**Low delivery robot with two large drive wheels and an open tray**

**Who and why**
- Small labs, clinics and colleges whose staff walk samples, post and parts between rooms. They buy from our catalogue and have no robot engineer.

**Work**
- Carries 20 kg in an open tray that takes a 240 × 200 mm box, holds a spilled litre and wipes clean with disinfectant.
- At least 1 m/s on the level; 8 hours on a charge.
- Dry indoor floors, ramps to 7 degrees and square sills to 10 mm, forwards and backwards.
- The user picks a destination on the robot. People ahead can see that it is under way.

**Limits**
- At most 650 mm wide, 800 mm long and 500 mm high with the tray empty, to park under benches.
- Turns round in a 1 m passage.
- At most 50 kg, for a two-person lift.
- 24 V system, at most 350 W in continuous full drive.
- Charges from our 29 V, 6 A charger with its three-pin XLR plug.

**Safety among people**
- An emergency stop that does not depend on the navigation computer.
- Stays upright and holds on the ramp without power.
- Stops before stairs.
- A touch at front or back stops it. The push needed stays under 130 N, the ISO/TS 15066 limit for the lower leg.
- One person can move it when it is dead.

**Service**
- A technician changes the battery with hand tools and no rewiring.

**Business**
- 100 a year. Factory cost up to €4,500; all tooling together up to €60,000.
- We have a general workshop for metal and plastics, an assembly room, and regular suppliers for casting, moulding, forming, printing, machining, fabrication, finishing and electronics.

# The design

**What the floor asks for**

I start with 45 kg for the robot and 20 kg of load. On 7 degrees that is 65 × 9.81 × sin 7° = 78 N. Speeding up at 0.25 m/s² adds 16 N and rolling about 13 N, so I need 107 N at the floor. With 400 mm tyres each wheel must give 10.7 N m. The large tyres also help over a 10 mm sill, and put the axle 200 mm up, with room for a battery beneath it.

The two wheels could balance the robot, but then an emergency stop that cuts the power drops it on its nose. It needs casters fore and aft. If all are fixed to one stiff frame, the drive wheels hang at the foot of a ramp. The front caster touches 200 mm ahead of the axle and the rear one 215 behind, so the line between them passes 200 × tan 7° × 215/415 = 12.7 mm above the corner, and the tyres lose the floor.

Springs over the drive wheels would close that gap, but their force doesn't know the load. The laden robot wants about 375 N on its tyres. Springs set for that leave 66 N of the empty robot's 441 N on the casters.

So both drives and the rear caster go on one rocker, and the frame stands on the rocker's pivot and on the front caster. All wheels follow the floor, and the force on the tyres grows with the load. Of 196 N over the axle, 200/265 reaches the pivot and 150/215 of that reaches the tyres: 103 N more. Backing off a ramp is the worst case for travel. The front caster has swung to 260 mm ahead, and the frame tips by about (260 − 12) × tan 7° / 325, or 5.4 degrees, and slightly more because the fork leans with it. I allow 6 each way. The pivot is only 80 mm above the floor, so that braking doesn't unload the tyres.

**Two drives in one width**

Each wheel gets a 0.4 N m, 150 W motor with a 40:1 planetary gearbox: 0.4 × 40 × 0.9 = 14 N m rated, 20 at the driver's current limit. At 1.2 m/s the motor turns 2,290 rpm. A 0.4 N m spring brake on the motor shaft holds 16 N m at the wheel, twice what the ramp asks at rest. Each unit is 146 mm long behind its mounting face. Back to back on the axle line, they leave 4 mm between them.

Hanging the wheel on the gearbox is cheaper, but the tyre's middle lies 99 mm outboard of its face. With 188 N on the tyre and a sideways scrub of 113 N at 200 mm radius, the 14 mm shaft sees 41 N m, or about 150 MPa before its keyway. I give the wheel its own 20 mm shaft of 42CrMo4 in two 6204 bearings, in a housing that reaches into the wheel. Their middles are only 22 mm apart, so the same scrub puts about 1.3 kN on the outer one, well within a 6204's static 6.6 kN. A jaw coupling takes up misalignment. It is rated at 21 N m, barely over the 20 N m peak, so the current limit must stay where it is.

The wheel is a spun 4 mm dish welded to a rolled rim. Welding pulls such a hoop out of round, so the 372 mm tyre seat is milled afterwards, located from the dish's pilot and hub face.

**Carrying the tray, not the shell**

A welded tube frame would need its pivot bores machined after welding. I use two laser-cut 10 mm aluminium side plates instead. Sawn bars drop into their notches, and their tabs stand in a folded pan. The notches do the locating and the screws only hold. The load goes from the tray through an aluminium rim and trim into four posts, two cross members and the plates. The painted shell carries none of it.

The front caster is screwed under a steel bar that spans the plates. The rocker has two cheeks, two aluminium beams and a steel caster beam. It turns on polymer bushes, and rubber sleeves on a second pair of pins stop it. Cheek, housing and gearmotor are arranged so that a drive comes out sideways once the wheel, the liner, four screws, its leads and the brake cable are off.

**Covers at 100 a year**

An injection mould for a shell this size would take most of the tooling money. Shell, chin and tail are thermoformed from 3 mm ABS and routed. That gives no bosses, so nylon-printed pads, shaped to the curved inside, are bonded in to take the screws. The pads have no locators and need a bonding jig. The wheel cover is worth a mould: 200 a year, with screw bosses behind and a snap seat for its cap. The tray is drawn from 1.2 mm stainless steel, so its basin has no seam. At 272 × 304 × 33 mm it holds about 2.6 litres.

**Seeing, touching and stopping**

Behind the nose window are a laser scanner, two depth cameras and two floor sensors that look 820 mm ahead of the front caster. The display lies in the bonnet; a light line and blue lamps show that the robot is under way. Both brakes give 160 N, or 2.5 m/s² laden. From 1.2 m/s that is 0.29 m, plus 0.18 m for a delay of 0.15 s. With the spinning parts I expect about 0.51 m.

The chin is the front bumper, on four rubber mounts of 7 N/mm. Its pegs trip a switch after 1 mm along the plunger and stop after 4. The tail carries two pressure-sensitive edges in one loop, the lower one along its rim, 36 mm above the floor. With the frame tipped by the full 6 degrees, that rim sinks by 238 × tan 6° = 25 mm and clears the floor by 11. When the drive wheels back up to the foot of a ramp, the ramp has risen by 37 mm under the rim and the rim by 14, which leaves 13. The stop button drops two latched relays in series, and either one cuts the drives and closes both brakes. A separate supervisor on the power board handles floor, scanner and bumpers without the computer. A pull ring at the rear opens both brakes through a Bowden cable, without power, for as long as it is held.

**Power, cables and assembly**

Computer and sensors take 30 W, lights and fan 11.5, relays about 3, driver logic and converters 6, and driving 28. A 24 V, 30 Ah lithium iron phosphate pack really gives 25.6 V, so it holds 768 Wh. At full voltage the two open brakes would take another 10 W, and nine tenths of the pack would last only 7.8 hours. So the power board halves their voltage once they are open: they take 2.5 W, the whole robot 81, and the pack lasts 0.9 × 768 / 81 = 8.5 hours. The pack lies under the axle on a hatch. Its socket rises onto a floating plug, so no lead follows it out.

The gearmotors' leads rise through one grommet in loops that take up the rocker's swing. No cable crosses an endlessly turning joint.

Assembly runs upward from the pan: plates, rocker, pins, drives from the sides, bridge, shelf with its electronics, and cross members. Casters and battery follow from below, then chin, tail, shell, deck and wheels.

**Check against the brief**

- Payload 20 kg: the drives meet it, 10.7 N m against 14. The 240 × 200 box fits; the spilled litre is met at rest and without the box, with about 2.6 litres on the level and ½ × 33² / tan 7° × 272 mm³ = 1.2 litres on a 7 degree ramp, where a basin 27 mm deep would keep only about 0.8; the stainless tray wipes clean once its loose mat is out, but chlorine must be rinsed off. Normal braking at 2.2 m/s² leaves room for only ½ × 33² × 9.81 / 2.2 × 272 mm³ = 0.66 litres, and the box takes up more, so a deeper basin must be worked out.
- Speed: met, 1.2 m/s against 1. Running time: 8.5 hours worked out, with the open brakes at half voltage; to be tested. Aged to 80 % of its capacity, the pack lasts only 6.8, so it must grow to about 36 Ah.
- Ramp: torque and rocker travel are met, the travel with only about half a degree to spare; grip is to be tested. Climbing needs a friction of roughly 0.3.
- Sills of 10 mm: to be tested. The front caster, with about 150 N on it, needs a push of 0.75 × 150 = 113 N, so a slippery floor may defeat it. If it does, a 125 mm caster must go in, which needs 97 N, but also a wider well and a higher bridge.
- Size: met, 574 × 698 × 450 mm against 650 × 800 × 500. Turning: the nose sweeps a circle of about 800 mm, which fits; to be tested with the scanner's field shrunk.
- Mass: 45 kg estimated, to be weighed.
- 24 V and 350 W: met. Rated torque at full speed is 168 W at the wheels, about 233 W from the supply at an efficiency of 72 %, plus 53 W for the rest.
- Charger: met, with an XLR socket; 29 V puts 3.63 V on each of the pack's eight cells, which take 3.65. Lights: they face ahead, but their brightness in a lit corridor is to be tested. Picking a destination: the touch display is there, but its software is still to be written and tested.
- Emergency stop: met in the circuit, without the computer. Upright without power: met. Even if the laden robot's centre of gravity were 450 mm up, full braking would shift its weight by 450 × 160/638 = 113 mm, and the casters touch at least 155 from the axle. Holding on the ramp: torque met, grip to be tested.
- Stairs: to be tested. The supervisor's firmware is still to be written.
- Touch under 130 N: to be tested at the front, where I expect up to 105 N, and at the back. There the upper edge, from 100 to 120 mm above the floor, would miss a low foot, so the lower one senses from 36 to 56. A toe flatter than 36 mm still slips under it, so the test needs real shoes. The edges are 20 mm thick and can't absorb the 45 mm that the delay takes at 0.3 m/s astern, so the rear sonars have to stop the robot first, which is to be tested too. The chin's 4 mm of travel can't absorb a collision at speed, or even the 38 mm that the delay takes at 0.25 m/s, so the scanner's field has to stop the robot first. It is set to 0.7 m ahead of the nose, since the stop takes up to 1.2² / (2 × 0.3 × 375/65) + 0.18 = 0.6 m at a friction of 0.3. This also stops it 0.7 m short of a wall, so it has to back under a bench that stands against one. For a turn on the spot, with the nose at 0.3 m/s, the supervisor shrinks it to 0.085 m, between the 0.07 m that the same sum gives and the (1 − 0.8) / 2 = 0.1 m that a 1 m passage leaves. That allows the scanner an error of only about 14 mm, so both fields are to be tested. A scanner that errs by more needs a slower turn, and if feet get past the sensors or under the tail, the bumpers need more soft travel and a lower skirt.
- Moving it dead: to be tested. The ring frees both brakes, but the pull must also turn both gearboxes, whose drag the supplier has to state.
- Battery change: hand tools and no rewiring are met, one technician alone is not. Six screws free the hatch and four more free the pack from it, but the robot must be raised. If it stood on blocks and these slipped, 45 kg would come down on a hand, so each technician gets a stand of welded steel tube, 250 mm high. Its two rails lie under the pan between hatch and tyres, and four pins on them rise into holes in the pan, so the robot can't slide off. Lifting its 45 kg on and off takes two people, so the technician needs a helper for that, which the buyer has yet to be asked about. A hand-wound scissor table between the rails holds the pack while the hatch's screws come out, then lowers it by 160 mm, clear of the hanging wheels.
- Cost and tooling: not costed; quotes must be held against €4,500 and €60,000 before tools are ordered. Formed covers, laser-cut plates, sawn bars and printed pads serve them.

One more fault stays open. Full braking of the empty robot is 160/45 = 3.6 m/s², and above about 2.4 its rear caster lifts until the rocker meets its stop. Normal braking is held to 2.2, so only an emergency stop does this. Brakes of 0.26 N m would give 104 N, or 2.3 m/s², and still hold the ramp's 78 N, but the laden stop and the scanner's field must then be worked out afresh.

The model below has the holes for the stand's pins but not the stand, which is a workshop tool. The tail's edges, the scanner's two fields and the stand must pass their tests before the robot's release, and the brakes must be shown to stay open at half voltage before the power board is ordered.

design.py (build123d, millimetres) builds the pieces and their assembly, and ends with product, the parts list, where each made piece names the folder of its shop programs. Part 1 of 4:

FILE: design.py
"""Drobot: a low delivery robot with two large drive wheels and an open tray. Nose toward -y, left wheel at +x."""
import functools
import math

from build123d import *


# ---------------------------------------------------------------- skin
AXLE_Z = 200
ARCH_R, ARCH_X = 210, 218  # wheel arch, and where it begins
ARCH_FOOT = ((-189, 116), (-152, 20))  # the chin falls away from the tyre along this line
WALL, BOND = 3, 0.15  # formed wall, glue line
SKIRT_Z = 25
SKIRT_RISE = ((-285, SKIRT_Z), (-146, 41))  # (y, z): the chin's lower edge rises toward the wheels
CHIN_CORNER = 14  # where that edge meets the arch
LINE_Z, LINE_TILT, LINE_H, LINE_DEPTH, LINE_END = 150, 6, 6, 14, -222  # light line: height under the axle, rise toward the nose
SEAM = 0.5
EDGE_BREAK = 0.2  # on the cut edges of sheet that a hand meets
LINE_GAP, LINE_PROUD = 1, 2  # the light line slides under the shell's edge and meets a leg before it
TAIL_TOP, TAIL_FOOT, TAIL_FRONT = 210, 36, 150  # clears the floor at the foot of a 7 degree ramp
TAIL_ARCH_AT = (4, AXLE_Z)  # round the tyre as it swings back over a crest
LIP_INSET, RIB_T = 7, 4  # lip behind the nose's edge, and ribs under the fenders
# Control nets of the skin. A row is its half width, then (y, z) at each station from the middle to the fender's edge.
STATIONS, STATIONS_WIDTH = (0, 70, 135, 190, 236, 268, 284), 285
FLANK = ((0, 13), (2, 62))  # the flank runs on from the edge: (outward, toward the axle)
BODY_NET = (
    (286, (-393, 176), (-390, 176), (-376, 174), (-349, 170), (-306, 166), (-257, 162), (-231, 160)),
    (285, (-391, 202), (-388, 201), (-374, 199), (-347, 195), (-303, 188), (-255, 183), (-230, 181)),
    (284, (-388, 229), (-385, 228), (-370, 227), (-344, 224), (-300, 216), (-252, 208), (-229, 206)),
    (283, (-364, 255), (-362, 255), (-350, 256), (-325, 256), (-284, 252), (-243, 247), (-223, 246)),
    (281, (-309, 292), (-307, 291), (-299, 290), (-270, 291), (-235, 292), (-212, 293), (-206, 294)),
    (280, (-237, 327), (-236, 326), (-232, 323), (-204, 329), (-178, 337), (-174, 341), (-175, 341)),
    (279, (-158, 356), (-158, 355), (-156, 352), (-138, 366), (-124, 381), (-129, 385), (-132, 384)),
    (278, (-73, 385), (-73, 385), (-72, 385), (-66, 402), (-64, 417), (-70, 418), (-73, 415)),
    (276, (15, 404), (15, 404), (15, 408), (13, 427), (9, 437), (4, 432), (1, 428)),
    (276, (104, 405), (104, 406), (103, 410), (95, 424), (86, 430), (81, 422), (79, 415)),
    (277, (185, 379), (185, 379), (183, 380), (170, 386), (156, 388), (152, 381), (150, 374)),
    (278, (250, 317), (249, 317), (244, 317), (230, 316), (213, 314), (204, 309), (201, 305)),
    (279, (279, 245), (277, 245), (271, 246), (256, 246), (237, 245), (222, 243), (216, 241)),
    (282, (287, 183), (286, 183), (279, 183), (264, 181), (244, 180), (225, 178), (218, 178)),
    (264, (285, 120), (283, 120), (275, 120), (257, 120), (232, 120), (207, 120), (198, 120)),
    (250, (285, 60), (282, 60), (273, 60), (252, 60), (222, 60), (190, 60), (174, 60)),
    (232, (278, 6), (274, 6), (263, 6), (238, 6), (200, 6), (160, 6), (138, 6)),
)
CHIN_NET = (
    (268, (-340, 2), (-338, 2), (-332, 2), (-317, 2), (-278, 3), (-218, 4), (-182, 6)),
    (276, (-364, 24), (-361, 24), (-352, 24), (-337, 24), (-301, 24), (-244, 26), (-196, 30)),
    (281, (-367, 41), (-364, 41), (-354, 40), (-335, 39), (-298, 42), (-247, 52), (-207, 65)),
    (283, (-372, 58), (-369, 58), (-356, 56), (-334, 55), (-297, 59), (-252, 77), (-214, 102)),
    (284, (-372, 68), (-369, 68), (-356, 66), (-334, 65), (-296, 70), (-251, 88), (-217, 115)),
    (285, (-358, 79), (-355, 79), (-341, 79), (-317, 80), (-281, 87), (-243, 104), (-220, 127)),
    (285, (-358, 121), (-355, 121), (-342, 121), (-319, 121), (-283, 125), (-244, 133), (-224, 142)),
    (285, (-364, 166), (-361, 165), (-348, 164), (-326, 162), (-290, 159), (-248, 157), (-227, 156)),
    (285, (-386, 182), (-383, 182), (-369, 180), (-343, 177), (-302, 172), (-255, 168), (-230, 167)),
    (285, (-390, 200), (-387, 199), (-373, 198), (-347, 193), (-303, 188), (-255, 183), (-230, 181)),
    (284, (-387, 220), (-384, 219), (-370, 217), (-344, 213), (-300, 207), (-253, 202), (-229, 200)),
)
BODY_ROWS, TAIL_ROWS, CHIN_ROWS = (0, 12.75), (12, 16), (0, 10)

# ---------------------------------------------------------------- nose
BAND_TOP = ((0, 174), (148, 168), (218, 160), (268, 146))  # (x, z) of the sensor band's opening
BAND_FOOT = ((254, 120), (226, 101), (190, 92), (150, 88), (0, 85))
WINDOW_T, WINDOW_ROWS, WINDOW_ACROSS = 2, (2.5, 9.25), 6.25
# The window and its openings are measured from the light line's plane.
WINDOW_TOP, WINDOW_H, WINDOW_END = -3.5, 102.5, -230
SCAN_SLOT, SCAN_Z = (124, 28), -53
CAMERA_OPENING, CAMERA_OPENING_AT, CAMERA_OPENING_TURN = (58, 18), (187, -63), 4
LAMP_SLOT = ((160, -24.5), (216, -26), (246, -30.5))
LAMP_FROM, LAMP_H, BEZEL_H, LAMP_LEDS, LAMP_PITCH = 146, 10, 22, 12, 9
SCREEN_TOP, SCREEN_FOOT, SCREEN_R = (115, -228), (101, -359), 17  # half width and y, in plan
SCREEN_ROWS, SCREEN_ACROSS, SCREEN_LAP = (2, 5.75), 2.25, 10
MODULE = Plane((0, -288, 276), x_dir=(1, 0, 0), z_dir=(0, -math.sin(math.radians(28)), math.cos(math.radians(28))))
FRAME_HEM = 87  # from the display's middle to the frame's lower edge, which ends square
MODULE_SIZE, MODULE_EARS = (165, 105, 7), (200, 70)  # 7 inch display

# ---------------------------------------------------------------- deck
DECK_W, DECK_L, DECK_R = 310, 344, 14
BAND_Z, BOX_Z, TRIM_Z, RIM_Z, TRAY_Z = 338, 383, 434, 437, 447
RIM_PROUD, RIM_EDGE = 1, 3
TRAY_W, TRAY_L, TRAY_R, TRAY_T = 304, 338, 10, 1.2
TRAY_BEAD, BEAD_H, BEAD_SLOPE, BEAD_R = 5, 1, 30, 2.4  # the flange steps up all round its edge
BASIN_W, BASIN_L, BASIN_R, BASIN_DEPTH, BASIN_LIP, BASIN_HEEL = 272, 304, 35, 33, 4.8, 4.8
MAT_T, MAT_INSET, MAT_HOLE, MAT_PITCH, MAT_BORDER = 0.8, 5, 2.5, 10, 6
POST_X, POST_Y, POST_D = 136, 153, 16
POSTS = [(x, y) for x in (POST_X, -POST_X) for y in (-POST_Y, POST_Y)]
SEAL_W, SEAL_H, SEAL_SQUEEZE = 6, 9, 1.6  # foam between shell and deck
# Stop and reset stand on a pod behind the deck: 22 mm control stations to IEC 60947-5-1
POD, POD_Y, POD_WALL, POD_T = (112, 58, 10), 217, 3, 4
POD_PLANE = Plane((0, 220, 362), x_dir=(1, 0, 0), z_dir=(0, math.sin(math.radians(30)), math.cos(math.radians(30))))
POD_HEM_Z = 290  # the pod's flange ends on a level land
BUTTON_X, PANEL_HOLE, CONTACT_BLOCK = 27, 22.3, (30, 42, 43)

# ---------------------------------------------------------------- wheel
TYRE_R, TYRE_W, TYRE_X, TYRE_SHOULDER, SIPES = 200, 50, 222, 7, 48  # its shoulder passes behind the fender's edge
DISH_R, DISH_T, DISH_CORNER, TYRE_LIP_R = 181.5, 4, 8, 182
# The rim carries the tyre over its width, between its own flange and the tyre's. The spun dish goes in with play and stops on a shoulder;
# after welding, the tyre's seat is milled true to the dish's pilot and hub face
RIM_PLAY, RIM_T, RIM_LIP, RIM_FLANGE, RIM_SHOULDER = 0.5, 4, 3, 190, 3.5
RIM_BORE = DISH_R + RIM_PLAY
RIM_SEAT = RIM_BORE + RIM_T
RIM_MOUTH, RIM_TAPER = RIM_BORE + 1, (35, 44)  # its mouth leads the dish in and clears the cover
RIM_INSIDE = [(RIM_MOUTH, RIM_TAPER[1]), (RIM_BORE, RIM_TAPER[0]), (RIM_BORE, RIM_LIP), (RIM_BORE - RIM_SHOULDER, RIM_LIP), (RIM_BORE - RIM_SHOULDER, 0)]
RIM_SECTION = [(RIM_FLANGE, 0), (RIM_FLANGE, RIM_LIP), (RIM_SEAT, RIM_LIP), (RIM_SEAT, TYRE_W - 1), (RIM_SEAT - 1, TYRE_W), (RIM_MOUTH, TYRE_W), *RIM_INSIDE]
HUB_X, HUB_PCD, PILOT_D = 261, 46, 25
COVER_R, COVER_RING, COVER_EDGE_H, COVER_HUB_H, COVER_WALL, COVER_DRAFT = 181, 8, 13, 17, 2.5, 2
SPOKES, SPOKE_AT, SPOKE_HALF = 9, 32, 6
HOOK = ((33, -14.5), (72, -15.5), (100, -8), (147, -13.5), (148, -21.5), (74, -18.5), (33, -19.5))  # (radius, degrees from the spoke)
HOOK_CORE = ((72, -16.9), (101, -9.5), (145, -14.3), (146, -20.6))
COVER_FILLET, COVER_CORNER, BLADE_BLEND = 1.2, 2, 20  # inside corners have half the wall as their radius; the ribs' upright corners; where a blade meets the floor
BLADE = ((40, -34, 14), (150, -34, 9), (110, -20, 4))  # (radius, degrees, height)
VENT_R, VENT_SPAN = (153, 169), (-10, -31)
CAP_D, CAP_HOLE, CAP_BADGE, CAP_SEAT, CAP_CATCH = 68, 61, 38, 15, 6
CAP_NOTCH = (3, 8, 1.2)  # deep, wide and high: a blade gets under the cap's edge
COVER_SCREWS = [(125 * math.cos(math.radians(SPOKE_AT + a)), 125 * math.sin(math.radians(SPOKE_AT + a))) for a in (0, 120, 240)]

# ---------------------------------------------------------------- drive
ARM_X, ARM_T = 138, 10
HOUSING_X = ARM_X + ARM_T  # the housing's flange and the gearbox's mounting face
BARREL_D, FLANGE_D, FLANGE_T, HOUSING_PCD, HOUSING_L = 58, 112, 8, 100, 99
SPIGOT_D, SPIGOT_BORE, SPIGOT_L = 86, 81, 5  # the whole gearmotor passes through the spigot's seat in the arm
GEARBOX_PILOT, GEARBOX_PCD, GEARBOX_FLANGE, GEARBOX_D, GEARBOX_CORNERS = 50, 70, 9, 60, 80  # 60 mm planetary frame
GEARBOX_L, MOTOR_L, BRAKE_L, ENCODER_L, RATIO = 62, 46, 24, 14, 40
LEVER_R, RELEASE_STROKE = 37.5, 10  # the brakes' hand levers, and the knob that draws them together
BEARING_BORE, BEARING_D, BEARING_W = 20, 47, 14  # 6204
INNER_BEARING_X, OUTER_BEARING_X = 209, 231
CLIP_T, CLIP_GROOVE = 1.75, (49.5, 1.85)  # DIN 472, 47 mm
COUPLING_D, COUPLING_L, COUPLING_HUB, COUPLING_X, SET_SCREW_AT, SET_SCREW_L, KEY_HOLE = 40, 50, 17, 152, 8.5, 12, 6  # jaw coupling, size 19
THREAD_X = COUPLING_X + COUPLING_L
HUB_D, HUB_T, SEAL_SEAT, SEAL_BORE, STUB_D, STUB_X = 62, 8, 26, 25, 14, THREAD_X - COUPLING_HUB
KEY_W, KEY_L, KEY_SEAT = 5, 14, 3  # DIN 6885 A
NUT_W, KEYWAY, BORE_LEAD = 6, STUB_D / 2 + 2.3, 0.4
SPACER = (BEARING_BORE + 0.2, SEAL_SEAT, OUTER_BEARING_X - INNER_BEARING_X - BEARING_W, 0.3)  # bore, outside, length, chamfer
# Bearing seats: shaft ground to 20 k6, housing 47 H7.
HOUSING_PROFILE = [(SPIGOT_BORE / 2 + 0.5, -SPIGOT_L), (SPIGOT_D / 2 - 0.52, -SPIGOT_L), (SPIGOT_D / 2 - 0.02, 0.5 - SPIGOT_L), (SPIGOT_D / 2 - 0.02, 0), (FLANGE_D / 2 - 0.5, 0), (FLANGE_D / 2, 0.5),
                   (FLANGE_D / 2, FLANGE_T - 0.5), (FLANGE_D / 2 - 0.5, FLANGE_T), (BARREL_D / 2 + 1, FLANGE_T), (BARREL_D / 2, FLANGE_T + 1), (BARREL_D / 2, HOUSING_L - 1), (BARREL_D / 2 - 1, HOUSING_L)]
HOUSING_BORE = [HOUSING_PROFILE[0], (SPIGOT_BORE / 2, 0.5 - SPIGOT_L), (SPIGOT_BORE / 2, 0), (GEARBOX_PILOT / 2 + 0.5, 0), (GEARBOX_PILOT / 2, 0.5), (GEARBOX_PILOT / 2, 4), (24, 4), (24, 58),
                (BEARING_D / 2, 59), (BEARING_D / 2, 97), (20.5, 97), (20.5, 97.5), (15, 97.5), (15, HOUSING_L)]
SHAFT_PROFILE = [(STUB_D / 2 - 0.51, STUB_X - HUB_X), (STUB_D / 2 - 0.01, STUB_X - HUB_X + 0.5), (STUB_D / 2 - 0.01, THREAD_X - HUB_X), (9.2, THREAD_X - HUB_X), (10, THREAD_X - HUB_X + 0.8), (10, -52),
                 (10.005, -51.5), (10.005, -16), (SEAL_SEAT / 2 - 0.5, -16), (SEAL_SEAT / 2, -15.5), (SEAL_SEAT / 2, -HUB_T), (HUB_D / 2 - 0.5, -HUB_T), (HUB_D / 2, 0.5 - HUB_T), (HUB_D / 2, -0.5),
                 (HUB_D / 2 - 0.5, 0), (PILOT_D / 2 - 0.02, 0), (PILOT_D / 2 - 0.02, 3), (PILOT_D / 2 - 0.52, 3.5)]
THREAD_RELIEF = (9.2, -53.5, -51.5)

# ---------------------------------------------------------------- casters
CASTER_D, CASTER_H, CASTER_TRAIL, CASTER_PLATE, CASTER_PITCH = 100, 126, 30, 66, 50
FRONT_Y, REAR_Y = -230, 185  # the front one stands on the frame, the rear one on the rocker
WELL_TOP_R, WELL_R, WELL_CONE, WELL_T, WELL_CORNER, WELL_HOLE = 48, 86, 58, 2, 8, 10
WELL_SWING, WELL_PLAY = 6, 1.5  # the rear well swings forward in its opening

# ---------------------------------------------------------------- frame
PLATE_X, PLATE_T = 154, 10
PLATE_MID, PLATE_OUT = PLATE_X + PLATE_T / 2, PLATE_X + PLATE_T
SEAT_PLAY, LEAD_IN, NOTCH = 0.15, 1, 12  # bars drop into notches of the side plates, and the plates' tabs into the pan
FLOOR_Z, FLOOR_T, FLOOR_HALF, FLOOR_LIP, FLOOR_LIP_Y = 40, 3, 212, 32, 140
FLOOR_TOP = FLOOR_Z + FLOOR_T
FLOOR_NOSE = ((0, -352), (120, -344), (190, -316), (236, -270), (256, -228), (256, -180), (202, -180))
FLOOR_TAIL = ((202, 198), (168, 230), (122, 256), (56, 270), (0, 266))
FLOOR_SCREWS_Y, TABS_Y, TAB_L = (-258, -165, 120, 205), (-205, 160), 30
STAND_X, STAND_Y, STAND_HOLE = 188, (-200, 140), 10  # the service stand's pins rise into the pan between hatch and tyres, 6 above it at most
BRIDGE_W, BRIDGE_T, BRIDGE_Z, BRIDGE_SCREWS, BRIDGE_HOOK = 70, 10, CASTER_H + WELL_T, (3, 25), 28  # it slides under its hooks from the front
CROSS_W, CROSS_H, CROSS_Z, CROSS_PITCH = 30, 20, 296, 16
CROSS_TOP = CROSS_Z + CROSS_H
SHELF_BAR_Y, SHELF_BAR_Z = 95, 235
BARS = [(s * y, z) for y, z in ((SHELF_BAR_Y, SHELF_BAR_Z), (POST_Y, CROSS_Z)) for s in (-1, 1)]
PLATE_SHOULDERS = ((178, CROSS_Z + NOTCH), (128, CROSS_Z + NOTCH), (120, SHELF_BAR_Z + NOTCH))
PLATE_HEEL = (221, 133)
PLATE_GAP, PLATE_GAP_Z = 144, 124  # the drive swings in this gap, and is drawn out through it
PLATE_WINDOWS = (((-135, 180), (80, 54)), ((-125, 98), (100, 50)), ((155, 98), (80, 50)))
HANGER_SCREWS, HANGER_W, HANGER_FOOT, HANGER_GAP = (-75, -25, 25, 75), 180, 6, 92
TAIL_SCREWS, TAIL_BLOCK = ((112, 228), (138, 224)), ((98, 212), (150, 212), (150, 300), (98, 300))
BLOCK_FOOT, BLOCK_WALL = 13, 4
LINER_R, LINER_T, LINER_SCREWS = 204, 2, ((-110, 62), (110, 62))
RIB_X, RIB_R, RIB_FOOT, RIB_SCREWS = FLOOR_HALF - RIB_T, 170, 222, [(y, CROSS_Z + CROSS_H / 2) for y in (-POST_Y, POST_Y)]
SENSOR_POST, SENSOR_T, SENSOR_POSTS = 20, 3, (240, 44)  # the sensor plate hangs under the bridge
SENSOR_Z = BRIDGE_Z - SENSOR_POST - SENSOR_T
SENSOR_OUTLINE = ((40, -345), (120, -332), (170, -314), (212, -285), (204, -271), (133, -271), (133, -199), (90, -199), (70, -278), (40, -297))
SCANNER_Y, SCANNER_HOLES = -319, (56, 36)
CAMERA_AT, CAMERA_TURN, CAMERA_SIZE, CAMERA_HOLES, LENS_PITCH = (174, -292), 32, (84, 24, 24), 26, 24

# ---------------------------------------------------------------- rocker
# Both drives and the rear caster ride on one rocker, and the frame stands on its pivot and on the front caster. So all four wheels follow the floor,
# and the tyres carry three fifths of the weight, whatever it is: 270 N empty, 375 with 20 kg. The pivot lies low, so that braking takes none of that away.
PIVOT, STOP_PIN = (65, 80), (135, 178)  # (y, z)
ARM_RANGE = (-6, 6)  # over a crest, and in a dip; a 7 degree ramp asks 5.3 at each end, and 5.6 astern
ARM_OUTLINE = ((47, 62), (-106, 160), (-106, 214), (-76, 214), (-40, 262), (40, 262), (76, 214), (140, 214), (232, 148), (232, 130), (140, 130), (83, 62))
BEAM_W, BEAM_H, BEAM_PITCH, DOWEL_PITCH, DOWEL_D, DOWEL_L = 40, 20, 26, 10, 4, 16
BEAMS = ((-90, 190), (90, 190))  # (y, z); they stand on edge
DOWEL_SLOT = (5, DOWEL_D + 0.02)  # a beam's front dowel sits in a reamed hole of the cheek, its rear one in a slot that points at that hole
CASTER_BEAM_SCREWS = (-22, 22)  # the caster beam lies in a notch under each cheek
PIN_D, PIN_SEAT, PIN_FLANGE, PIN_FLANGE_T, PIN_PITCH, BUSH_D, BUSH_FLANGE, PIN_PLAY = 12, 20, 40, 4, 30, 14, 1, 0.2
BUFFER_BORE, BUFFER_D = 11.4, 18  # stretched 5 % over its pin

# ---------------------------------------------------------------- bumpers
# The chin, with window and light line, stands on four rubber mounts of 7 N/mm. Pushed back or sideways, by 15 to 105 N, one of its two pegs trips a switch;
# after 4 the pegs stop in their holes of the pan. A push in the middle spreads the chin's ends, so the switches lie more along the robot than across it. The tail has two safety edges in one loop.
CHIN_MOUNTS, MOUNT_D, MOUNT_H, MOUNT_STUD, MOUNT_NUT = ((152, -316), (222, -254)), 16, 15, 8, 6
CHIN_BLOCK = ((140, -360), (232, -360), (232, -244), (180, -244), (180, -276), (140, -300))
PEG_AT, PEG_D, CHIN_TRAVEL = (196, -262), 16, 4
SWITCH_SIZE, SWITCH_TURN, SWITCH_PLUNGER, SWITCH_HOLES = (28, 16, 10), 30, 8, ((-11, -3.5), (11, 3.5))
EDGE_Z, EDGE_W, EDGE_H, EDGE_ACROSS, EDGE_LEAD, EDGE_HOLE = 100, 20, 20, 4, (-172, 110), 8
EDGE_LINK, EDGE_LINK_Y = ((172, 110), (172, 46)), 220  # a lead inside the tail joins the upper edge to the lower one

# ---------------------------------------------------------------- electrics
BATTERY, BATTERY_Y, STRAP_W, STRAP_T, STRAP_FOOT = (240, 200, 95), -30, 60, 2, 22
BATTERY_Z, BATTERY_PAD, BATTERY_PAD_PITCH = FLOOR_Z + 2, (220, 25, 3), 150  # the strap squeezes the pads by a third
# The pack's socket lies in a ledge of its rear corner and rises onto a floating plug, so no lead follows the pack out.
LEDGE, LEDGE_H, PLUG_AT, PLUG_NOSE, PLUG_DEPTH, PLUG_LEAD = (78, 36), 32, (98, 55), (32, 12), 13, 2.5
PLUG_FLANGE, PLUG_HOLES, PLUG_BODY = (52, 20, 3), 44, (32, 12, 14)
POLE_PITCH, POLE_D, POLE_L = 8, 2.4, 6  # four size 12 contacts, which meet once the plug's nose has centred itself
PLUG_Z, PLUG_T, PLUG_BRACKET_X, PLUG_WALL_Y, PLUG_FOOT_Y, PLUG_ARM_Y = 88, 3, (48, 128), 79.5, 103, 43
PLUG_SCREWS, FUSE_AT, FUSE_D, FUSE_L = ((70, 95), (116, 95)), (60, 55), 12, 30
STRAP_SCREWS = [(x, BATTERY_Y + y) for x in (-136, 136) for y in (-18, 18)]
HATCH, HATCH_OPENING, HATCH_Y, HATCH_SCREWS_Y = (336, 222), (294, 210), -29, (-120, -29, 62)  # the battery comes out downward, on its hatch
SHELF_Z, SHELF_T, SHELF_SCREW_X = SHELF_BAR_Z + CROSS_H, 3, 144
SHELF_TOP, SHELF_OUTLINE, CABLE_SLOT = SHELF_Z + SHELF_T, ((152, -136), (152, -74), (ARM_X - 2, -74), (ARM_X - 2, 74), (152, 74), (152, 124)), (150, 48)
COMPUTER, COMPUTER_AT, DRIVER, DRIVER_AT, UNIT_SOCKET_Z = (110, 84, 46), (-68, -90), (110, 70, 26), (68, -92), 13
BOARD, BOARD_AT, BOARD_T, BOARD_Z = (240, 96), (0, 74), 1.6, SHELF_Z + 10
PLUGS = {"battery": (94, 20), "driver": (94, -26), "left brake": (84, 5), "right brake": (70, 5), "driver logic": (-18, -42), "computer": (-92, 12), "control": (-92, -4),
         "stop": (-24, 19), "reset": (-24, 4), "release": (-44, 15), "charge": (-58, 15), "field": (26, -42), "ahead": (96, -42), "left floor": (80, -42), "right floor": (-88, -42),
         "left lamp": (64, -42), "line": (10, -42), "right lamp": (-103, -42), "band": (-108, -22), "fan": (-110, 10),
         "left sonar": (52, -42), "right sonar": (-74, -42), "left bumper": (40, -42), "right bumper": (-48, -42), "edge": (-60, -42)}
BOARD_HOLES = [(x, y) for x in (-115, 0, 115) for y in (-43, 43)]
SPEAKER_AT, SPEAKER_HOLES, OUTLET_AT, OUTLET_SLOTS = (-124, 130), 42, (124, 155), 6
# Floor sensors, as (x, y, turn) on the left side. Two pairs look straight down: ahead of the front caster, and in the tyres' tracks.
# Two pairs look 12 degrees down from brackets, toward the tyres' tracks: 820 ahead of the front caster, and 430 behind the rear one.
# Floor missing ahead slows the robot from 1.2 m/s to 0.25; the nose pair, 118 ahead of the front caster, then stops it.
# Stops with 20 kg and 0.15 s of delay, at a friction of 0.4 or more (and of 0.3): from 1.2 m/s on the level 510 (585); down 7 degrees, where 0.6 m/s is the limit, 260 (430);
# from 0.25 m/s 55, downhill 70 (100); astern, where 0.3 m/s is the limit, 70 (80), downhill 130 (290).
DROPS_DOWN, LOOK_AHEAD, LOOK_ASTERN, DROP_HOLES, DROP_EYE = ((118, -318, 0), (244, -205, 90)), (94, -331, 13), (188, 198, 173), 28, 16
EYE_PITCH, EYE_D, EYE_BORE = 9, 6, 7  # sender and receiver each have a lens, and a bore of their own in the bracket
BARRIER_WALL, BARRIER_L = 3, 11.5  # foam carries both bores on to the window, so that its reflection can't cross from one to the other; 16 long when free
LOOK_DOWN, BRACKET_W, BRACKET_H, BRACKET_BROW, BRACKET_T, BRACKET_FOOT, BRACKET_SCREWS = 12, 38, 42, 12, 7, (32, 4), ((-10, 24), (10, 24))
TAIL_EYES, TAIL_EYE_D = ((193, 76), (-193, 76)), 22
CLIP_H, RISER_Y = 8, 130  # cables from the rear rise between the rocker's rear beam and its caster beam
POCKET, POCKET_Z, POCKET_Y, POCKET_T, POCKET_LAP = (280, 70), 160, 256, 6, 12
FAN_X, FAN_HOLES, BREAKER_X, BREAKER_HOLE, SOCKETS_X, RELEASE_X, SONAR_X = -73, 50, 92, (22, 30), (-22, 9), 52, 124
FAN_D, FAN_T, FAN_FLANGE, GUARD_WALL, FILTER, FILTER_T = 60, 15, 3.5, 1.6, 58, 4
SOCKET_HOLES = ((-9.5, 12), (9.5, -12))  # D-series panel socket: 24 mm hole, screws on 19 x 24

BASE = (Align.CENTER, Align.CENTER, Align.MIN)
LINE_PLANE = Plane((0, 0, LINE_Z), x_dir=(1, 0, 0), z_dir=(0, math.sin(math.radians(LINE_TILT)), math.cos(math.radians(LINE_TILT))))
POCKET_PLANE = Plane((0, POCKET_Y, POCKET_Z), x_dir=(1, 0, 0), z_dir=(0, 1, 0))


# ---------------------------------------------------------------- helpers
def polar(radius, degrees):
    return radius * math.cos(math.radians(degrees)), radius * math.sin(math.radians(degrees))


def bolt_circle(pcd, start=0):
    return [polar(pcd / 2, start + a) for a in range(0, 360, 90)]


def corners(width, length, at=(0, 0)):
    return [(at[0] + x * width / 2, at[1] + y * length / 2) for x in (-1, 1) for y in (-1, 1)]


def both_sides(half):
    """An outline from its right half."""
    return [*half, *[(-x, y) for x, y in reversed(half) if x]]


def outline(points, radius=0):
    """A polygon, facing up, with round corners."""
    turn = sum(a[0] * b[1] - b[0] * a[1] for a, b in zip(points, [*points[1:], points[0]]))
    with BuildSketch(mode=Mode.PRIVATE) as sketch:
        Polygon(*(points if turn > 0 else points[::-1]), align=None)
        if radius:
            fillet(sketch.vertices(), radius)
    return sketch.sketch


def rounded(width, length, radius, grow=0):
    with BuildSketch(mode=Mode.PRIVATE) as sketch:
        RectangleRounded(width + 2 * grow, length + 2 * grow, radius + grow)
    return sketch.sketch


def arc_slot(points, width):
    with BuildSketch(mode=Mode.PRIVATE) as sketch:
        SlotArc(Edge.make_three_point_arc(*points), width)
    return sketch.sketch


def arm_slot(point, span, width):
    """The room that a round part at (y, z) sweeps about the rocker's pivot."""
    return arc_slot([swung(point, a) for a in (span[0], sum(span) / 2, span[1])], width)


def turned(profile):
    """The half section of a round piece, from (radius, z) corners."""
    return Plane.XZ * outline(profile)


def drilled(d, depth):
    """A blind hole from the origin toward -z, ending in the drill's point."""
    return revolve(turned([(0, 0), (d / 2, 0), (d / 2, -depth), (0, -depth - 0.3 * d)]), Axis.Z, mode=Mode.PRIVATE)


def tapped(d, depth):
    """A blind thread, with the core hole running on under it."""
    core, end = d - PITCH[d], depth + 3 * PITCH[d]
    return revolve(turned([(0, 0), (d / 2, 0), (d / 2, -depth), (core / 2, -depth), (core / 2, -end), (0, -end - 0.3 * core)]), Axis.Z, mode=Mode.PRIVATE)


def channel(width, height, t):
    """The section of a sheet with both edges bent up, inside radius one thickness."""
    with BuildSketch(mode=Mode.PRIVATE) as section:
        with Locations((0, height)):
            RectangleRounded(width, 2 * height, 2 * t)
            RectangleRounded(width - 2 * t, 2 * (height - t), t, mode=Mode.SUBTRACT)
        Rectangle(width, height, align=(Align.CENTER, Align.MIN), mode=Mode.INTERSECT)
    return section.sketch


def facing(point, way):
    return Plane(point, z_dir=way).location


def left_and_right(spot, z):
    """The places of a pair, from (x, y, turn) on the left side."""
    return [Pos(s * spot[0], spot[1], z) * Rot(0, 0, s * spot[2]) for s in (1, -1)]


def in_plan(places, spots):
    return [tuple((place * Pos(*spot)).position)[:2] for place in places for spot in spots]


def swung(point, degrees):
    """Where a point (y, z) comes to lie when the rocker turns."""
    return tuple(Vector(PIVOT) + (Vector(point) - Vector(PIVOT)).rotate(Axis.Z, degrees))[:2]


PITCH = {3: 0.5, 4: 0.7, 5: 0.8, 6: 1, 8: 1.25}


def faired(points, t):
    """The point at t on the cubic B-spline of these control points."""
    i = max(0, min(int(t), len(points) - 2))
    s, b, c = t - i, points[i], points[i + 1]
    a = points[i - 1] if i else [2 * p - q for p, q in zip(b, c)]
    d = points[i + 2] if i + 2 < len(points) else [2 * q - p for p, q in zip(b, c)]
    weights = ((1 - s) ** 3, 3 * s**3 - 6 * s**2 + 4, 1 + 3 * s + 3 * s**2 - 3 * s**3, s**3)
    return [sum(w * v for w, v in zip(weights, values)) / 6 for values in zip(a, b, c, d)]


@functools.cache
def net_columns(net):
    rows = []
    for width, *spots in net:
        half = [Vector(x * width / STATIONS_WIDTH, y, z) for x, (y, z) in zip(STATIONS, spots)]
        edge = half[-1]
        inward = Vector(0, -edge.Y, min(AXLE_Z - edge.Z, 0)).normalized()
        half += [Vector(width + out, edge.Y, edge.Z) + inward * run for out, run in FLANK]
        rows.append([(-p.X, p.Y, p.Z) for p in half[:0:-1]] + [tuple(p) for p in half])
    return list(zip(*rows))


@functools.cache
def skin(net, depth, rows, across=8):
    """The skin between two rows of a net, so many stations to each side, at a depth under the outside."""
    grid, step = [], 0.01
    for i in range(round((rows[1] - rows[0]) * 4) + 1):
        lines = [[faired(column, rows[0] + i / 4 + d) for column in net_columns(net)] for d in (0, -step, step)]
        grid.append([])
        for j in range(round(across * 8) + 1):
            u = 8 - across + j / 4
            here, left, right, behind, ahead = (Vector(*faired(lines[k], u + d)) for k, d in ((0, 0), (0, -step), (0, step), (1, 0), (2, 0)))
            grid[-1].append(here - (right - left).cross(ahead - behind).normalized() * depth)
    return Face.make_surface_from_array_of_points(grid, tol=0.03, min_deg=3)


@functools.cache
def panel(net, outer, inner, rows, across=8):
    """The wall between two depths under the skin."""
    a, b = skin(net, outer, rows, across), skin(net, inner, rows, across)
    return Solid(Shell([a, b, *(Face.make_surface_from_curves(p, q) for p, q in zip(a.edges(), b.edges()))])).fix()


def line_points(inset):
    """The light line in its own plane: the shell's lower edge, set in by `inset`."""
    def at(u):
        low, high = 0, 2
        for _ in range(24):
            row = (low + high) / 2
            p = LINE_PLANE.to_local_coords(Vector(*faired([faired(column, row) for column in net_columns(BODY_NET)], u)))
            low, high = (row, high) if p.Z < LINE_H / 2 else (low, row)
        return Vector(p.X, p.Y)

    marks = [8 + k / 2 for k in range(11 if inset > 0 else 15)]
    return both_sides([tuple(at(u) + (at(u + 0.01) - at(u - 0.01)).normalized().rotate(Axis.Z, 90) * inset)[:2] for u in reversed(marks)][:-1] + [(0, at(8).Y + inset)])


def arches(at=(0, AXLE_Z), upright=False):
    """The two wheel openings, seen from the side; upright ones run straight up from their middle."""
    with BuildSketch(mode=Mode.PRIVATE) as side:
        with Locations(at):
            Circle(ARCH_R)
            if upright:
                Rectangle(2 * ARCH_R, ARCH_R, align=(Align.CENTER, Align.MIN))
    return [Plane.YZ.offset(x) * side.sketch for x in (ARCH_X, -ARCH_X - 80)]


def chin_corner():
    """What is cut away under the chin's rising edge and behind its foot, seen from the side."""
    foot, rise = (Edge.make_line(*line) for line in (ARCH_FOOT, SKIRT_RISE))
    corner = foot.find_intersection_points(rise)[0]
    with BuildSketch(mode=Mode.PRIVATE) as side:
        add(outline([ARCH_FOOT[0], tuple(corner)[:2], SKIRT_RISE[0], (SKIRT_RISE[0][0], 0), (0, 0), (0, ARCH_FOOT[0][1])]))
        fillet(side.vertices().sort_by_distance(corner)[0], CHIN_CORNER)
    return side.sketch


def screen_outline(grow=0):
    with BuildSketch(mode=Mode.PRIVATE) as plan:
        add(outline(both_sides([(SCREEN_TOP[0] + grow, SCREEN_TOP[1] + grow), (SCREEN_FOOT[0] + grow, SCREEN_FOOT[1] - grow)]), SCREEN_R + grow))
    return plan.sketch


def deck_outline(grow=0):
    return rounded(DECK_W, DECK_L, DECK_R, grow)


def pod_outline(grow=0):
    return Pos(0, POD_Y) * rounded(*POD, grow)


def basin_outline(grow=0):
    return rounded(BASIN_W, BASIN_L, BASIN_R, grow)


def band_opening():
    """The smile in the chin, seen from the front."""
    with BuildSketch(mode=Mode.PRIVATE) as front:
        with BuildLine():
            for s in (1, -1):
                top, foot = ([(s * x, z) for x, z in points] for points in (BAND_TOP, BAND_FOOT))
                ThreePointArc(*top[1:])
                ThreePointArc(top[3], *foot[:2])
                ThreePointArc(*foot[1:4])
            ThreePointArc(top[1], top[0], BAND_TOP[1])
            ThreePointArc(foot[3], foot[4], BAND_FOOT[3])
        make_face()
        tips = front.vertices().sort_by(Axis.X)
        fillet([tips[0], tips[-1]], 4.2)
    return front.sketch


def window_openings():
    """Scanner slot, camera openings and lamp slots, seen from the front."""
    with BuildSketch(mode=Mode.PRIVATE) as front:
        with Locations((0, SCAN_Z)):
            RectangleRounded(*SCAN_SLOT, 3.2)
        for s in (1, -1):
            with Locations((s * CAMERA_OPENING_AT[0], CAMERA_OPENING_AT[1])):
                RectangleRounded(*CAMERA_OPENING, 3.2, rotation=s * CAMERA_OPENING_TURN)
            add(arc_slot([(s * x, z) for x, z in LAMP_SLOT], 6.4))
    return front.sketch


def under_brow(drop, start):
    """The strip of the band that lies within `drop` of its upper edge, outboard of `start`."""
    with BuildSketch(mode=Mode.PRIVATE) as front:
        add(offset(band_opening(), -0.6, mode=Mode.PRIVATE))
        with BuildLine():
            edge = ThreePointArc(*[(x, z - drop) for x, z in BAND_TOP[1:]])
            Polyline(edge @ 0, (start, BAND_TOP[1][1] + 2), (BAND_TOP[3][0], BAND_TOP[0][1]), edge @ 1)
        make_face(mode=Mode.INTERSECT)
    return front.sketch


def pocket_outline(grow=0):
    return Pos(0, POCKET_Z) * rounded(*POCKET, 8, grow)


def inboard(part, cover):
    """What is left of a block inside a cover."""
    return min((part - cover).solids(), key=lambda s: (s.center() - Vector(0, 0, AXLE_Z)).length)


# ---------------------------------------------------------------- covers
def make_shell():
    with BuildPart() as shell:
        add(panel(BODY_NET, 0, WALL, BODY_ROWS))
        with BuildSketch(LINE_PLANE.offset(LINE_H / 2 + LINE_GAP)):
            Rectangle(600, 420, align=(Align.CENTER, Align.MAX))
        extrude(amount=-60, mode=Mode.SUBTRACT)
        with BuildSketch(Plane.XY.offset(TAIL_TOP + 2 * SEAM)):
            Rectangle(600, 320, align=(Align.CENTER, Align.MIN))
        extrude(amount=-60, mode=Mode.SUBTRACT)
        for side in arches():
            extrude(side, 80, dir=(1, 0, 0), mode=Mode.SUBTRACT)
        with BuildSketch(Plane.XY.offset(RIB_FOOT)):
            add(deck_outline(SEAM))
            add(screen_outline(SEAM))
            add(pod_outline(SEAM))
        extrude(amount=260, mode=Mode.SUBTRACT)
    return shell.part


def make_chin():
    with BuildPart() as chin:
        add(panel(CHIN_NET, 0, WALL, CHIN_ROWS))
        split(bisect_by=Plane.XY.offset(SKIRT_Z), keep=Keep.TOP)
        extrude(Plane.YZ * chin_corner(), 300, both=True, mode=Mode.SUBTRACT)
        with BuildSketch(Plane(LINE_PLANE.origin, x_dir=LINE_PLANE.y_dir, z_dir=(1, 0, 0))):
            add(outline([(-420, -LINE_H / 2), (LINE_END, -LINE_H / 2), (LINE_END, LINE_H / 2), (0, LINE_H / 2), (0, 80), (-420, 80)]))
        extrude(amount=300, both=True, mode=Mode.SUBTRACT)
        for side in arches():
            extrude(side, 80, dir=(1, 0, 0), mode=Mode.SUBTRACT)
        extrude(Plane.XZ * band_opening(), 400, dir=(0, -1, 0), mode=Mode.SUBTRACT)
    return chin.part


def make_tail():
    with BuildPart() as tail:
        add(panel(BODY_NET, 0, WALL, TAIL_ROWS))
        with Locations((0, TAIL_FRONT, TAIL_FOOT)):
            Box(600, 200, TAIL_TOP - TAIL_FOOT, align=(Align.CENTER, Align.MIN, Align.MIN), mode=Mode.INTERSECT)
        for side in arches(TAIL_ARCH_AT, upright=True):
            extrude(side, 80, dir=(1, 0, 0), mode=Mode.SUBTRACT)
        with BuildSketch(Plane.XZ):
            add(pocket_outline())
            with Locations(*TAIL_EYES):
                Circle(TAIL_EYE_D / 2)
            with Locations(EDGE_LEAD, *EDGE_LINK):
                Circle(EDGE_HOLE / 2)
        extrude(amount=-320, mode=Mode.SUBTRACT)
    return tail.part


def safety_edge(foot):
    """A strip round the tail, from the height `foot`."""
    with BuildPart() as edge:
        add(panel(BODY_NET, -EDGE_H, -BOND, TAIL_ROWS, EDGE_ACROSS))
        with Locations((0, TAIL_FRONT, foot)):
            Box(600, 200, EDGE_W, align=(Align.CENTER, Align.MIN, Align.MIN), mode=Mode.INTERSECT)
    return edge.part


def make_safety_edge():
    return safety_edge(EDGE_Z)


def make_lower_edge():
    return safety_edge(TAIL_FOOT)


def make_sensor_window():
    with BuildPart() as window:
        add(LINE_PLANE.to_local_coords(panel(CHIN_NET, WALL + BOND, WALL + BOND + WINDOW_T, WINDOW_ROWS, WINDOW_ACROSS)))
        with Locations((0, WINDOW_END, WINDOW_TOP)):
            Box(600, 200, WINDOW_H, align=(Align.CENTER, Align.MAX, Align.MAX), mode=Mode.INTERSECT)
        extrude(Plane.XZ * window_openings(), 400, dir=(0, -1, 0), mode=Mode.SUBTRACT)
    return window.part


def light_line_outline():
    with BuildSketch(mode=Mode.PRIVATE) as plan:
        with BuildLine():
            outer, inner = Spline(*line_points(-LINE_PROUD)), Spline(*line_points(LINE_DEPTH))
            for end in (0, 1):
                heel = (math.copysign((inner @ 0).X + 14, (inner @ end).X), LINE_END)
                Polyline(inner @ end, heel, (heel[0], (outer @ end).Y), outer @ end)
        make_face()
        with Locations((0, LINE_END - 0.3)):
            Rectangle(600, 200, align=(Align.CENTER, Align.MAX), mode=Mode.INTERSECT)
    return plan.sketch


def make_light_line():
    with BuildPart() as line:
        extrude(light_line_outline(), LINE_H, dir=(0, 0, 1))
    return line.part


def line_strip(front, back):
    """A strip that follows the light line between two insets."""
    with BuildSketch(mode=Mode.PRIVATE) as plan:
        with BuildLine():
            outer, inner = Spline(*line_points(front)), Spline(*line_points(back))
            Line(outer @ 0, inner @ 0)
            Line(outer @ 1, inner @ 1)
        make_face()
    return plan.sketch


def make_line_tape():
    with BuildPart() as tape:
        extrude(Pos(0, 0, 0.5) * line_strip(LINE_DEPTH + BOND, LINE_DEPTH + 2), LINE_H - 1, dir=(0, 0, 1))
    return tape.part


def make_nose_lip():  # behind the shell's edge; it closes the gap over the light line, and takes a hard knock on into the chin
    with BuildPart() as lip:
        extrude(line_strip(LIP_INSET, LINE_DEPTH), RIB_T, dir=(0, 0, 1))
    return lip.part


def rib_outline():
    """A crescent under the fender, from the nose to the tail, seen from the side."""
    inside = skin(BODY_NET, WALL + BOND, BODY_ROWS)

    def reach(degrees):
        way = (0, *polar(1, degrees))
        hits = [inside.find_intersection_points(Axis((x, 0, RIB_FOOT), way)) for x in (RIB_X, RIB_X + RIB_T)]
        run = min(d for spots in hits for spot, _ in spots if (d := (spot - Vector(0, 0, RIB_FOOT)).dot(Vector(way))) > 0)
        return run * way[1], RIB_FOOT + run * way[2]

    with BuildSketch(mode=Mode.PRIVATE) as side:
        with BuildLine():
            crown = Spline(*[reach(a) for a in range(0, 181, 4)])
            Line(crown @ 0, crown @ 1)
        make_face()
        with Locations((0, AXLE_Z)):
            Circle(RIB_R, mode=Mode.SUBTRACT)
        with Locations(*RIB_SCREWS):
            Circle(2.25, mode=Mode.SUBTRACT)
    return side.sketch


def make_fender_rib():
    with BuildPart() as rib:
        extrude(rib_outline(), RIB_T, dir=(0, 0, 1))
    return rib.part


def make_deck_seal():
    with BuildPart() as seal:
        add(panel(BODY_NET, WALL + BOND, WALL + SEAL_H, (5.25, 10.75), 3))
        extrude(deck_outline(SEAL_W - SEAL_SQUEEZE) - deck_outline(-SEAL_SQUEEZE), TRAY_Z, mode=Mode.INTERSECT)
    return seal.part


@functools.cache
def make_left_lamp():
    with BuildPart() as lamp:
        add(panel(CHIN_NET, 0.5, WALL, WINDOW_ROWS, WINDOW_ACROSS))
        extrude(Plane.XZ * under_brow(LAMP_H, LAMP_FROM - 3), 400, dir=(0, -1, 0), mode=Mode.INTERSECT)
        row, face = Edge.make_three_point_arc(*[(x, 0, z - LAMP_H / 2 - 0.3) for x, z in BAND_TOP[1:]]), skin(CHIN_NET, 0.5, WINDOW_ROWS, WINDOW_ACROSS)
        for k in range(LAMP_LEDS):
            spot = face.find_intersection_points(Axis(row.position_at(6 + k * LAMP_PITCH, PositionMode.LENGTH), (0, -1, 0)))[0][0]
            with Locations(spot):
                Sphere(2, rotation=(0, 90, 0))
    return lamp.part


@functools.cache
def make_left_bezel():
    with BuildPart() as bezel:
        add(panel(CHIN_NET, 0.5, WALL, WINDOW_ROWS, WINDOW_ACROSS))
        extrude(Plane.XZ * (under_brow(BEZEL_H, LAMP_FROM - 12) - under_brow(LAMP_H + 0.3, LAMP_FROM - 3.4)), 400, dir=(0, -1, 0), mode=Mode.INTERSECT)
    return bezel.part


@functools.cache
def make_left_lamp_strip():
    with BuildPart() as strip:
        add(panel(CHIN_NET, WALL + WINDOW_T + 2 * BOND, WALL + WINDOW_T + 2, WINDOW_ROWS, WINDOW_ACROSS))
        extrude(LINE_PLANE.location * Plane.XZ.location * arc_slot(LAMP_SLOT, 12), 400, dir=-LINE_PLANE.y_dir, mode=Mode.INTERSECT)
    return strip.part


def mirrored(left):
    with BuildPart() as right:
        add(mirror(left, Plane.YZ, mode=Mode.PRIVATE))
    return right.part


def make_right_lamp():
    return mirrored(make_left_lamp())


def make_right_bezel():
    return mirrored(make_left_bezel())


def make_right_lamp_strip():
    return mirrored(make_left_lamp_strip())


def make_screen_glass():
    with BuildPart() as glass:
        add(panel(BODY_NET, -0.3, WALL, SCREEN_ROWS, SCREEN_ACROSS))
        extrude(screen_outline(), 400, dir=(0, 0, 1), mode=Mode.INTERSECT)
    return glass.part


def make_screen_frame():
    with BuildPart() as posts:
        with Locations(*[MODULE.location * Pos(x, y) for x, y in corners(*MODULE_EARS)]):
            Cylinder(4.5, 40, align=BASE)
    with BuildPart() as frame:
        add(panel(BODY_NET, WALL + BOND, WALL + 4, SCREEN_ROWS, SCREEN_ACROSS))
        extrude(screen_outline(SCREEN_LAP) - screen_outline(-SCREEN_LAP - 5), 400, dir=(0, 0, 1), mode=Mode.INTERSECT)
        for post in posts.solids():
            add(inboard(post, panel(BODY_NET, 0, WALL + 2, SCREEN_ROWS, SCREEN_ACROSS)))
        with Locations(*[MODULE.location * Pos(x, y) for x, y in corners(*MODULE_EARS)]):
            Cylinder(1.15, 9, align=BASE, mode=Mode.SUBTRACT)
    with BuildPart() as level:
        add(MODULE.to_local_coords(frame.part))
        split(bisect_by=Plane.XZ.offset(FRAME_HEM), keep=Keep.BOTTOM)
    return level.part


def hanger(way, rows, ribs, rib_length, pad=None):
    """A beam that is bonded under the shell and screwed to a cross member."""
    edge, wall = DECK_L / 2 + SEAL_W + 2, panel(BODY_NET, WALL + BOND, WALL + BLOCK_WALL, rows, 2)
    with BuildPart() as webs:
        with BuildSketch(Plane.XY.offset(CROSS_TOP)):
            with Locations((0, way * (edge + 2))):
                Rectangle(HANGER_W - 2, 4)
            with Locations(*[(x, way * (edge + 1 + rib_length / 2)) for x in ribs]):
                Rectangle(4, rib_length)
        extrude(amount=90)
    with BuildPart() as beam:
        add(wall)
        with BuildSketch(Plane.XY.offset(RIB_FOOT)):
            with Locations((0, way * (edge + 15))):
                Rectangle(HANGER_W, 32)
            if pad:
                add(pad)
        extrude(amount=200, mode=Mode.INTERSECT)
        add(inboard(webs.part, panel(BODY_NET, 0, WALL + 2, rows, 2)))
        with BuildSketch(Plane.XY.offset(CROSS_TOP)):
            with Locations((0, way * (edge + 2 + POST_Y - 12) / 2)):
                Rectangle(HANGER_W - 2, edge + 2 - POST_Y + 12)
            with Locations(*[(x, way * POST_Y) for x in HANGER_SCREWS]):
                Circle(2.75, mode=Mode.SUBTRACT)
        extrude(amount=HANGER_FOOT)
    return beam.part


def make_front_hanger():
    return hanger(-1, (5, 6.5), (4 - HANGER_W / 2, 0, HANGER_W / 2 - 4), 18)


def make_rear_hanger():
    rows, side = (9.5, 11.75), POD[0] / 2 - 0.5
    with BuildPart() as pod:
        extrude(Pos(0, 0, RIB_FOOT) * pod_outline(), 200)
        split(bisect_by=POD_PLANE, keep=Keep.BOTTOM)
    with BuildPart() as room:
        extrude(Pos(0, 0, RIB_FOOT) * pod_outline(-POD_WALL), 200)
        split(bisect_by=POD_PLANE.offset(-POD_T), keep=Keep.BOTTOM)
        with Locations((0, POST_Y + CROSS_W / 2, CROSS_Z)):
            Box(HANGER_GAP, 30, 60, align=(Align.CENTER, Align.MIN, Align.MIN))  # way for the contact blocks
    with BuildPart() as beam:
        add(hanger(1, rows, (4 - HANGER_W / 2, -side, side, HANGER_W / 2 - 4), 28, pod_outline(7)))
        add((pod.part - panel(BODY_NET, WALL + 2, WALL + 3, rows, 2)).solids().sort_by(Axis.Z)[-1])
        add(room.part, mode=Mode.SUBTRACT)
        split(bisect_by=Plane.XY.offset(POD_HEM_Z), keep=Keep.TOP)
        with BuildSketch(POD_PLANE):
            with Locations((BUTTON_X, 0), (-BUTTON_X, 0)):
                Circle(PANEL_HOLE / 2)
        extrude(amount=-POD_T, mode=Mode.SUBTRACT)
    return beam.part

@functools.cache
def cover_block(net, rows, across, pad, foot, screws, lift=0):
    """A pad that is bonded inside a cover, on a foot with two inserts, `lift` above the base pan."""
    sole, low = FLOOR_TOP + lift, FLOOR_TOP + 3
    with BuildPart() as slab:
        extrude(Pos(0, 0, sole) * outline(foot, 6), BLOCK_FOOT)
    with BuildPart() as block:
        add(panel(net, WALL + BOND, WALL + BLOCK_WALL, rows, across))
        extrude(Plane.XZ * outline([(pad[0][0], low), (pad[1][0], low), pad[1], pad[0]]), 400, both=True, mode=Mode.INTERSECT)
        add(next(s for s in (slab.part - panel(net, 0, WALL + 2, rows, across)).solids() if s.is_inside((*screws[0], sole + 1))))
        with Locations(*[(x, y, sole) for x, y in screws]):
            Cylinder(3, 10.5, align=BASE, mode=Mode.SUBTRACT)
    return block.part


@functools.cache
def make_left_chin_block():
    with BuildPart() as block:
        add(cover_block(CHIN_NET, (1, 5.5), 5, ((138, 74), (240, 69)), CHIN_BLOCK, CHIN_MOUNTS, MOUNT_H))
        with Locations((*PEG_AT, FLOOR_Z)):
            Cylinder(PEG_D / 2, FLOOR_T + MOUNT_H, align=BASE)
        chamfer(block.faces().sort_by(Axis.Z)[0].edges(), 0.5)
    return block.part


def make_right_chin_block():
    return mirrored(make_left_chin_block())


def make_left_tail_block():
    return cover_block(BODY_NET, TAIL_ROWS, 3.5, ((96, 86), (152, 86)), TAIL_BLOCK, TAIL_SCREWS)


def make_right_tail_block():
    return mirrored(make_left_tail_block())


def make_service_panel():
    with BuildPart() as inside:
        extrude(Plane.XZ.offset(POCKET_T - POCKET_Y) * pocket_outline(3), 50, dir=(0, 1, 0))
    with BuildPart() as service:
        add(panel(BODY_NET, WALL + BOND, WALL + BLOCK_WALL, TAIL_ROWS, 2.5))
        with BuildSketch(Plane.XZ):
            add(pocket_outline(POCKET_LAP))
            with Locations((0, TAIL_TOP)):
                RectangleRounded(POCKET[0], 2 * POCKET_LAP, 4)  # a tongue behind the shell's rear edge
        extrude(amount=-320, mode=Mode.INTERSECT)
        add(inboard(inside.part, panel(BODY_NET, 0, WALL + 2, TAIL_ROWS, 2.5)))
        extrude(Plane.XZ.offset(-POCKET_Y) * pocket_outline(), 50, dir=(0, 1, 0), mode=Mode.SUBTRACT)
        with BuildSketch(POCKET_PLANE):
            with Locations((FAN_X, 0)):
                add(fan_slots())
            with Locations((BREAKER_X, 0)):
                Rectangle(*BREAKER_HOLE)
            with Locations(*[(x, 0) for x in SOCKETS_X]):
                Circle(12)
            with Locations((RELEASE_X, 0), (SONAR_X, 0), (-SONAR_X, 0)):
                Circle(PANEL_HOLE / 2)
            with Locations(*corners(FAN_HOLES, FAN_HOLES, (FAN_X, 0)), *[(x + u, v) for x in SOCKETS_X for u, v in SOCKET_HOLES]):
                Circle(1.15)
        extrude(amount=-POCKET_T, mode=Mode.SUBTRACT)
        for low, high, inner in ((0, FILTER_T, 0), (FILTER_T, FILTER_T + 1.5, -1.5)):  # the filter pad is tucked under a lip
            with BuildSketch(POCKET_PLANE.offset(low)):
                with Locations((FAN_X, 0)):
                    add(rounded(FILTER, FILTER, 3, 2))
                    add(rounded(FILTER, FILTER, 3, inner), mode=Mode.SUBTRACT)
            extrude(amount=high - low)
    return service.part


def liner_outline():
    with BuildSketch(mode=Mode.PRIVATE) as side:
        with Locations((0, AXLE_Z)):
            Circle(LINER_R)
        add(arm_slot((0, AXLE_Z), ARM_RANGE, HUB_D + 2), mode=Mode.SUBTRACT)
        with Locations((0, FLOOR_TOP + 5)):
            Rectangle(500, 100, align=(Align.CENTER, Align.MAX), mode=Mode.SUBTRACT)
        with Locations(*RIB_SCREWS, *LINER_SCREWS):
            Circle(2.25, mode=Mode.SUBTRACT)
    return side.sketch


def make_wheel_liner():
    with BuildPart() as liner:
        extrude(liner_outline(), LINER_T)
    return liner.part


# ---------------------------------------------------------------- deck
def deck_wall():
    """A strip bent hot round a form, closing at the rear."""
    with BuildSketch(mode=Mode.PRIVATE) as plan:
        add(deck_outline())
        add(deck_outline(-WALL), mode=Mode.SUBTRACT)
        with Locations((-DECK_W / 4, DECK_L / 2)):
            Rectangle(0.2, 4 * WALL, mode=Mode.SUBTRACT)
    return plan.sketch


def make_deck_band():
    with BuildPart() as band:
        extrude(deck_wall(), BOX_Z - BAND_Z)
    return band.part


def make_deck_box():
    with BuildPart() as box:
        extrude(deck_wall(), TRIM_Z - BOX_Z)
    return box.part


def make_band_tape():
    with BuildPart() as tape:
        extrude(deck_outline(-WALL - BOND) - deck_outline(-WALL - 2), 8)
        split(bisect_by=Plane.XZ.offset(60), keep=Keep.TOP)
    return tape.part


def rim_outline():
    with BuildSketch(mode=Mode.PRIVATE) as plan:
        add(deck_outline(RIM_PROUD))
        add(basin_outline(TRAY_T + BASIN_LIP + 0.5), mode=Mode.SUBTRACT)
        with Locations(*POSTS):
            Circle(2.25, mode=Mode.SUBTRACT)
    return plan.sketch


def make_deck_trim():
    with BuildPart() as trim:
        extrude(rim_outline(), RIM_Z - TRIM_Z)
    return trim.part


def make_deck_rim():
    with BuildPart() as rim:
        extrude(rim_outline(), TRAY_Z - RIM_Z)
        fillet(rim.faces().sort_by(Axis.Z)[-1].outer_wire().edges(), RIM_EDGE)
    return rim.part


def tray_form(grow, flange):
    """All that lies above the tray's upper face (grow 0) or its lower face (grow one thickness), up to 10 over the flange."""
    top, shift, run = TRAY_T - grow, grow * math.tan(math.radians(BEAD_SLOPE / 2)), BEAD_H / math.tan(math.radians(BEAD_SLOPE))

    def step(out):
        return rounded(TRAY_W, TRAY_L, TRAY_R, out + shift - TRAY_BEAD)

    with BuildPart(mode=Mode.PRIVATE) as form:
        extrude(Pos(0, 0, top + BEAD_H) * flange, 10 - top - BEAD_H)
        extrude(Pos(0, 0, top + BEAD_H) * step(run), -BEAD_H, taper=90 - BEAD_SLOPE)
        fillet(form.edges().group_by(Axis.Z)[0], BEAD_R + grow)
        fillet(form.faces().filter_by(Plane.XY).sort_by(Axis.Z)[1].inner_wires()[0].edges(), BEAD_R + TRAY_T - grow)
        extrude(Pos(0, 0, top) * basin_outline(grow), -BASIN_DEPTH)
        fillet(form.edges().group_by(Axis.Z)[0], BASIN_HEEL + grow)
        fillet(form.faces().filter_by(Plane.XY).sort_by(Axis.Z)[1].inner_wires()[0].edges(), BASIN_LIP + TRAY_T - grow)
    return form.part


def make_tray():
    with BuildPart() as tray:
        add(tray_form(TRAY_T, rounded(TRAY_W, TRAY_L, TRAY_R)))
        add(tray_form(0, deck_outline()), mode=Mode.SUBTRACT)
        with Locations(*[(x, y, TRAY_T) for x, y in POSTS]):
            Hole(2.25, 2)
    return tray.part


def mat_holes():
    rows, reach = round(BASIN_L / MAT_PITCH), MAT_INSET + MAT_BORDER
    spots = [((i + j % 2 / 2) * MAT_PITCH, j * MAT_PITCH * math.sqrt(3) / 2) for j in range(-rows, rows + 1) for i in range(-rows, rows + 1)]
    return [(x, y) for x, y in spots if math.hypot(max(abs(x) - BASIN_W / 2 + BASIN_R, 0), max(abs(y) - BASIN_L / 2 + BASIN_R, 0)) <= BASIN_R - reach]


def mat_outline():
    return Face(basin_outline(-MAT_INSET).wire(), [Wire.make_circle(MAT_HOLE / 2, Plane((x, y, 0))) for x, y in mat_holes()])


def make_tray_mat():
    with BuildPart() as mat:
        extrude(mat_outline(), MAT_T, clean=False)
    return mat.part
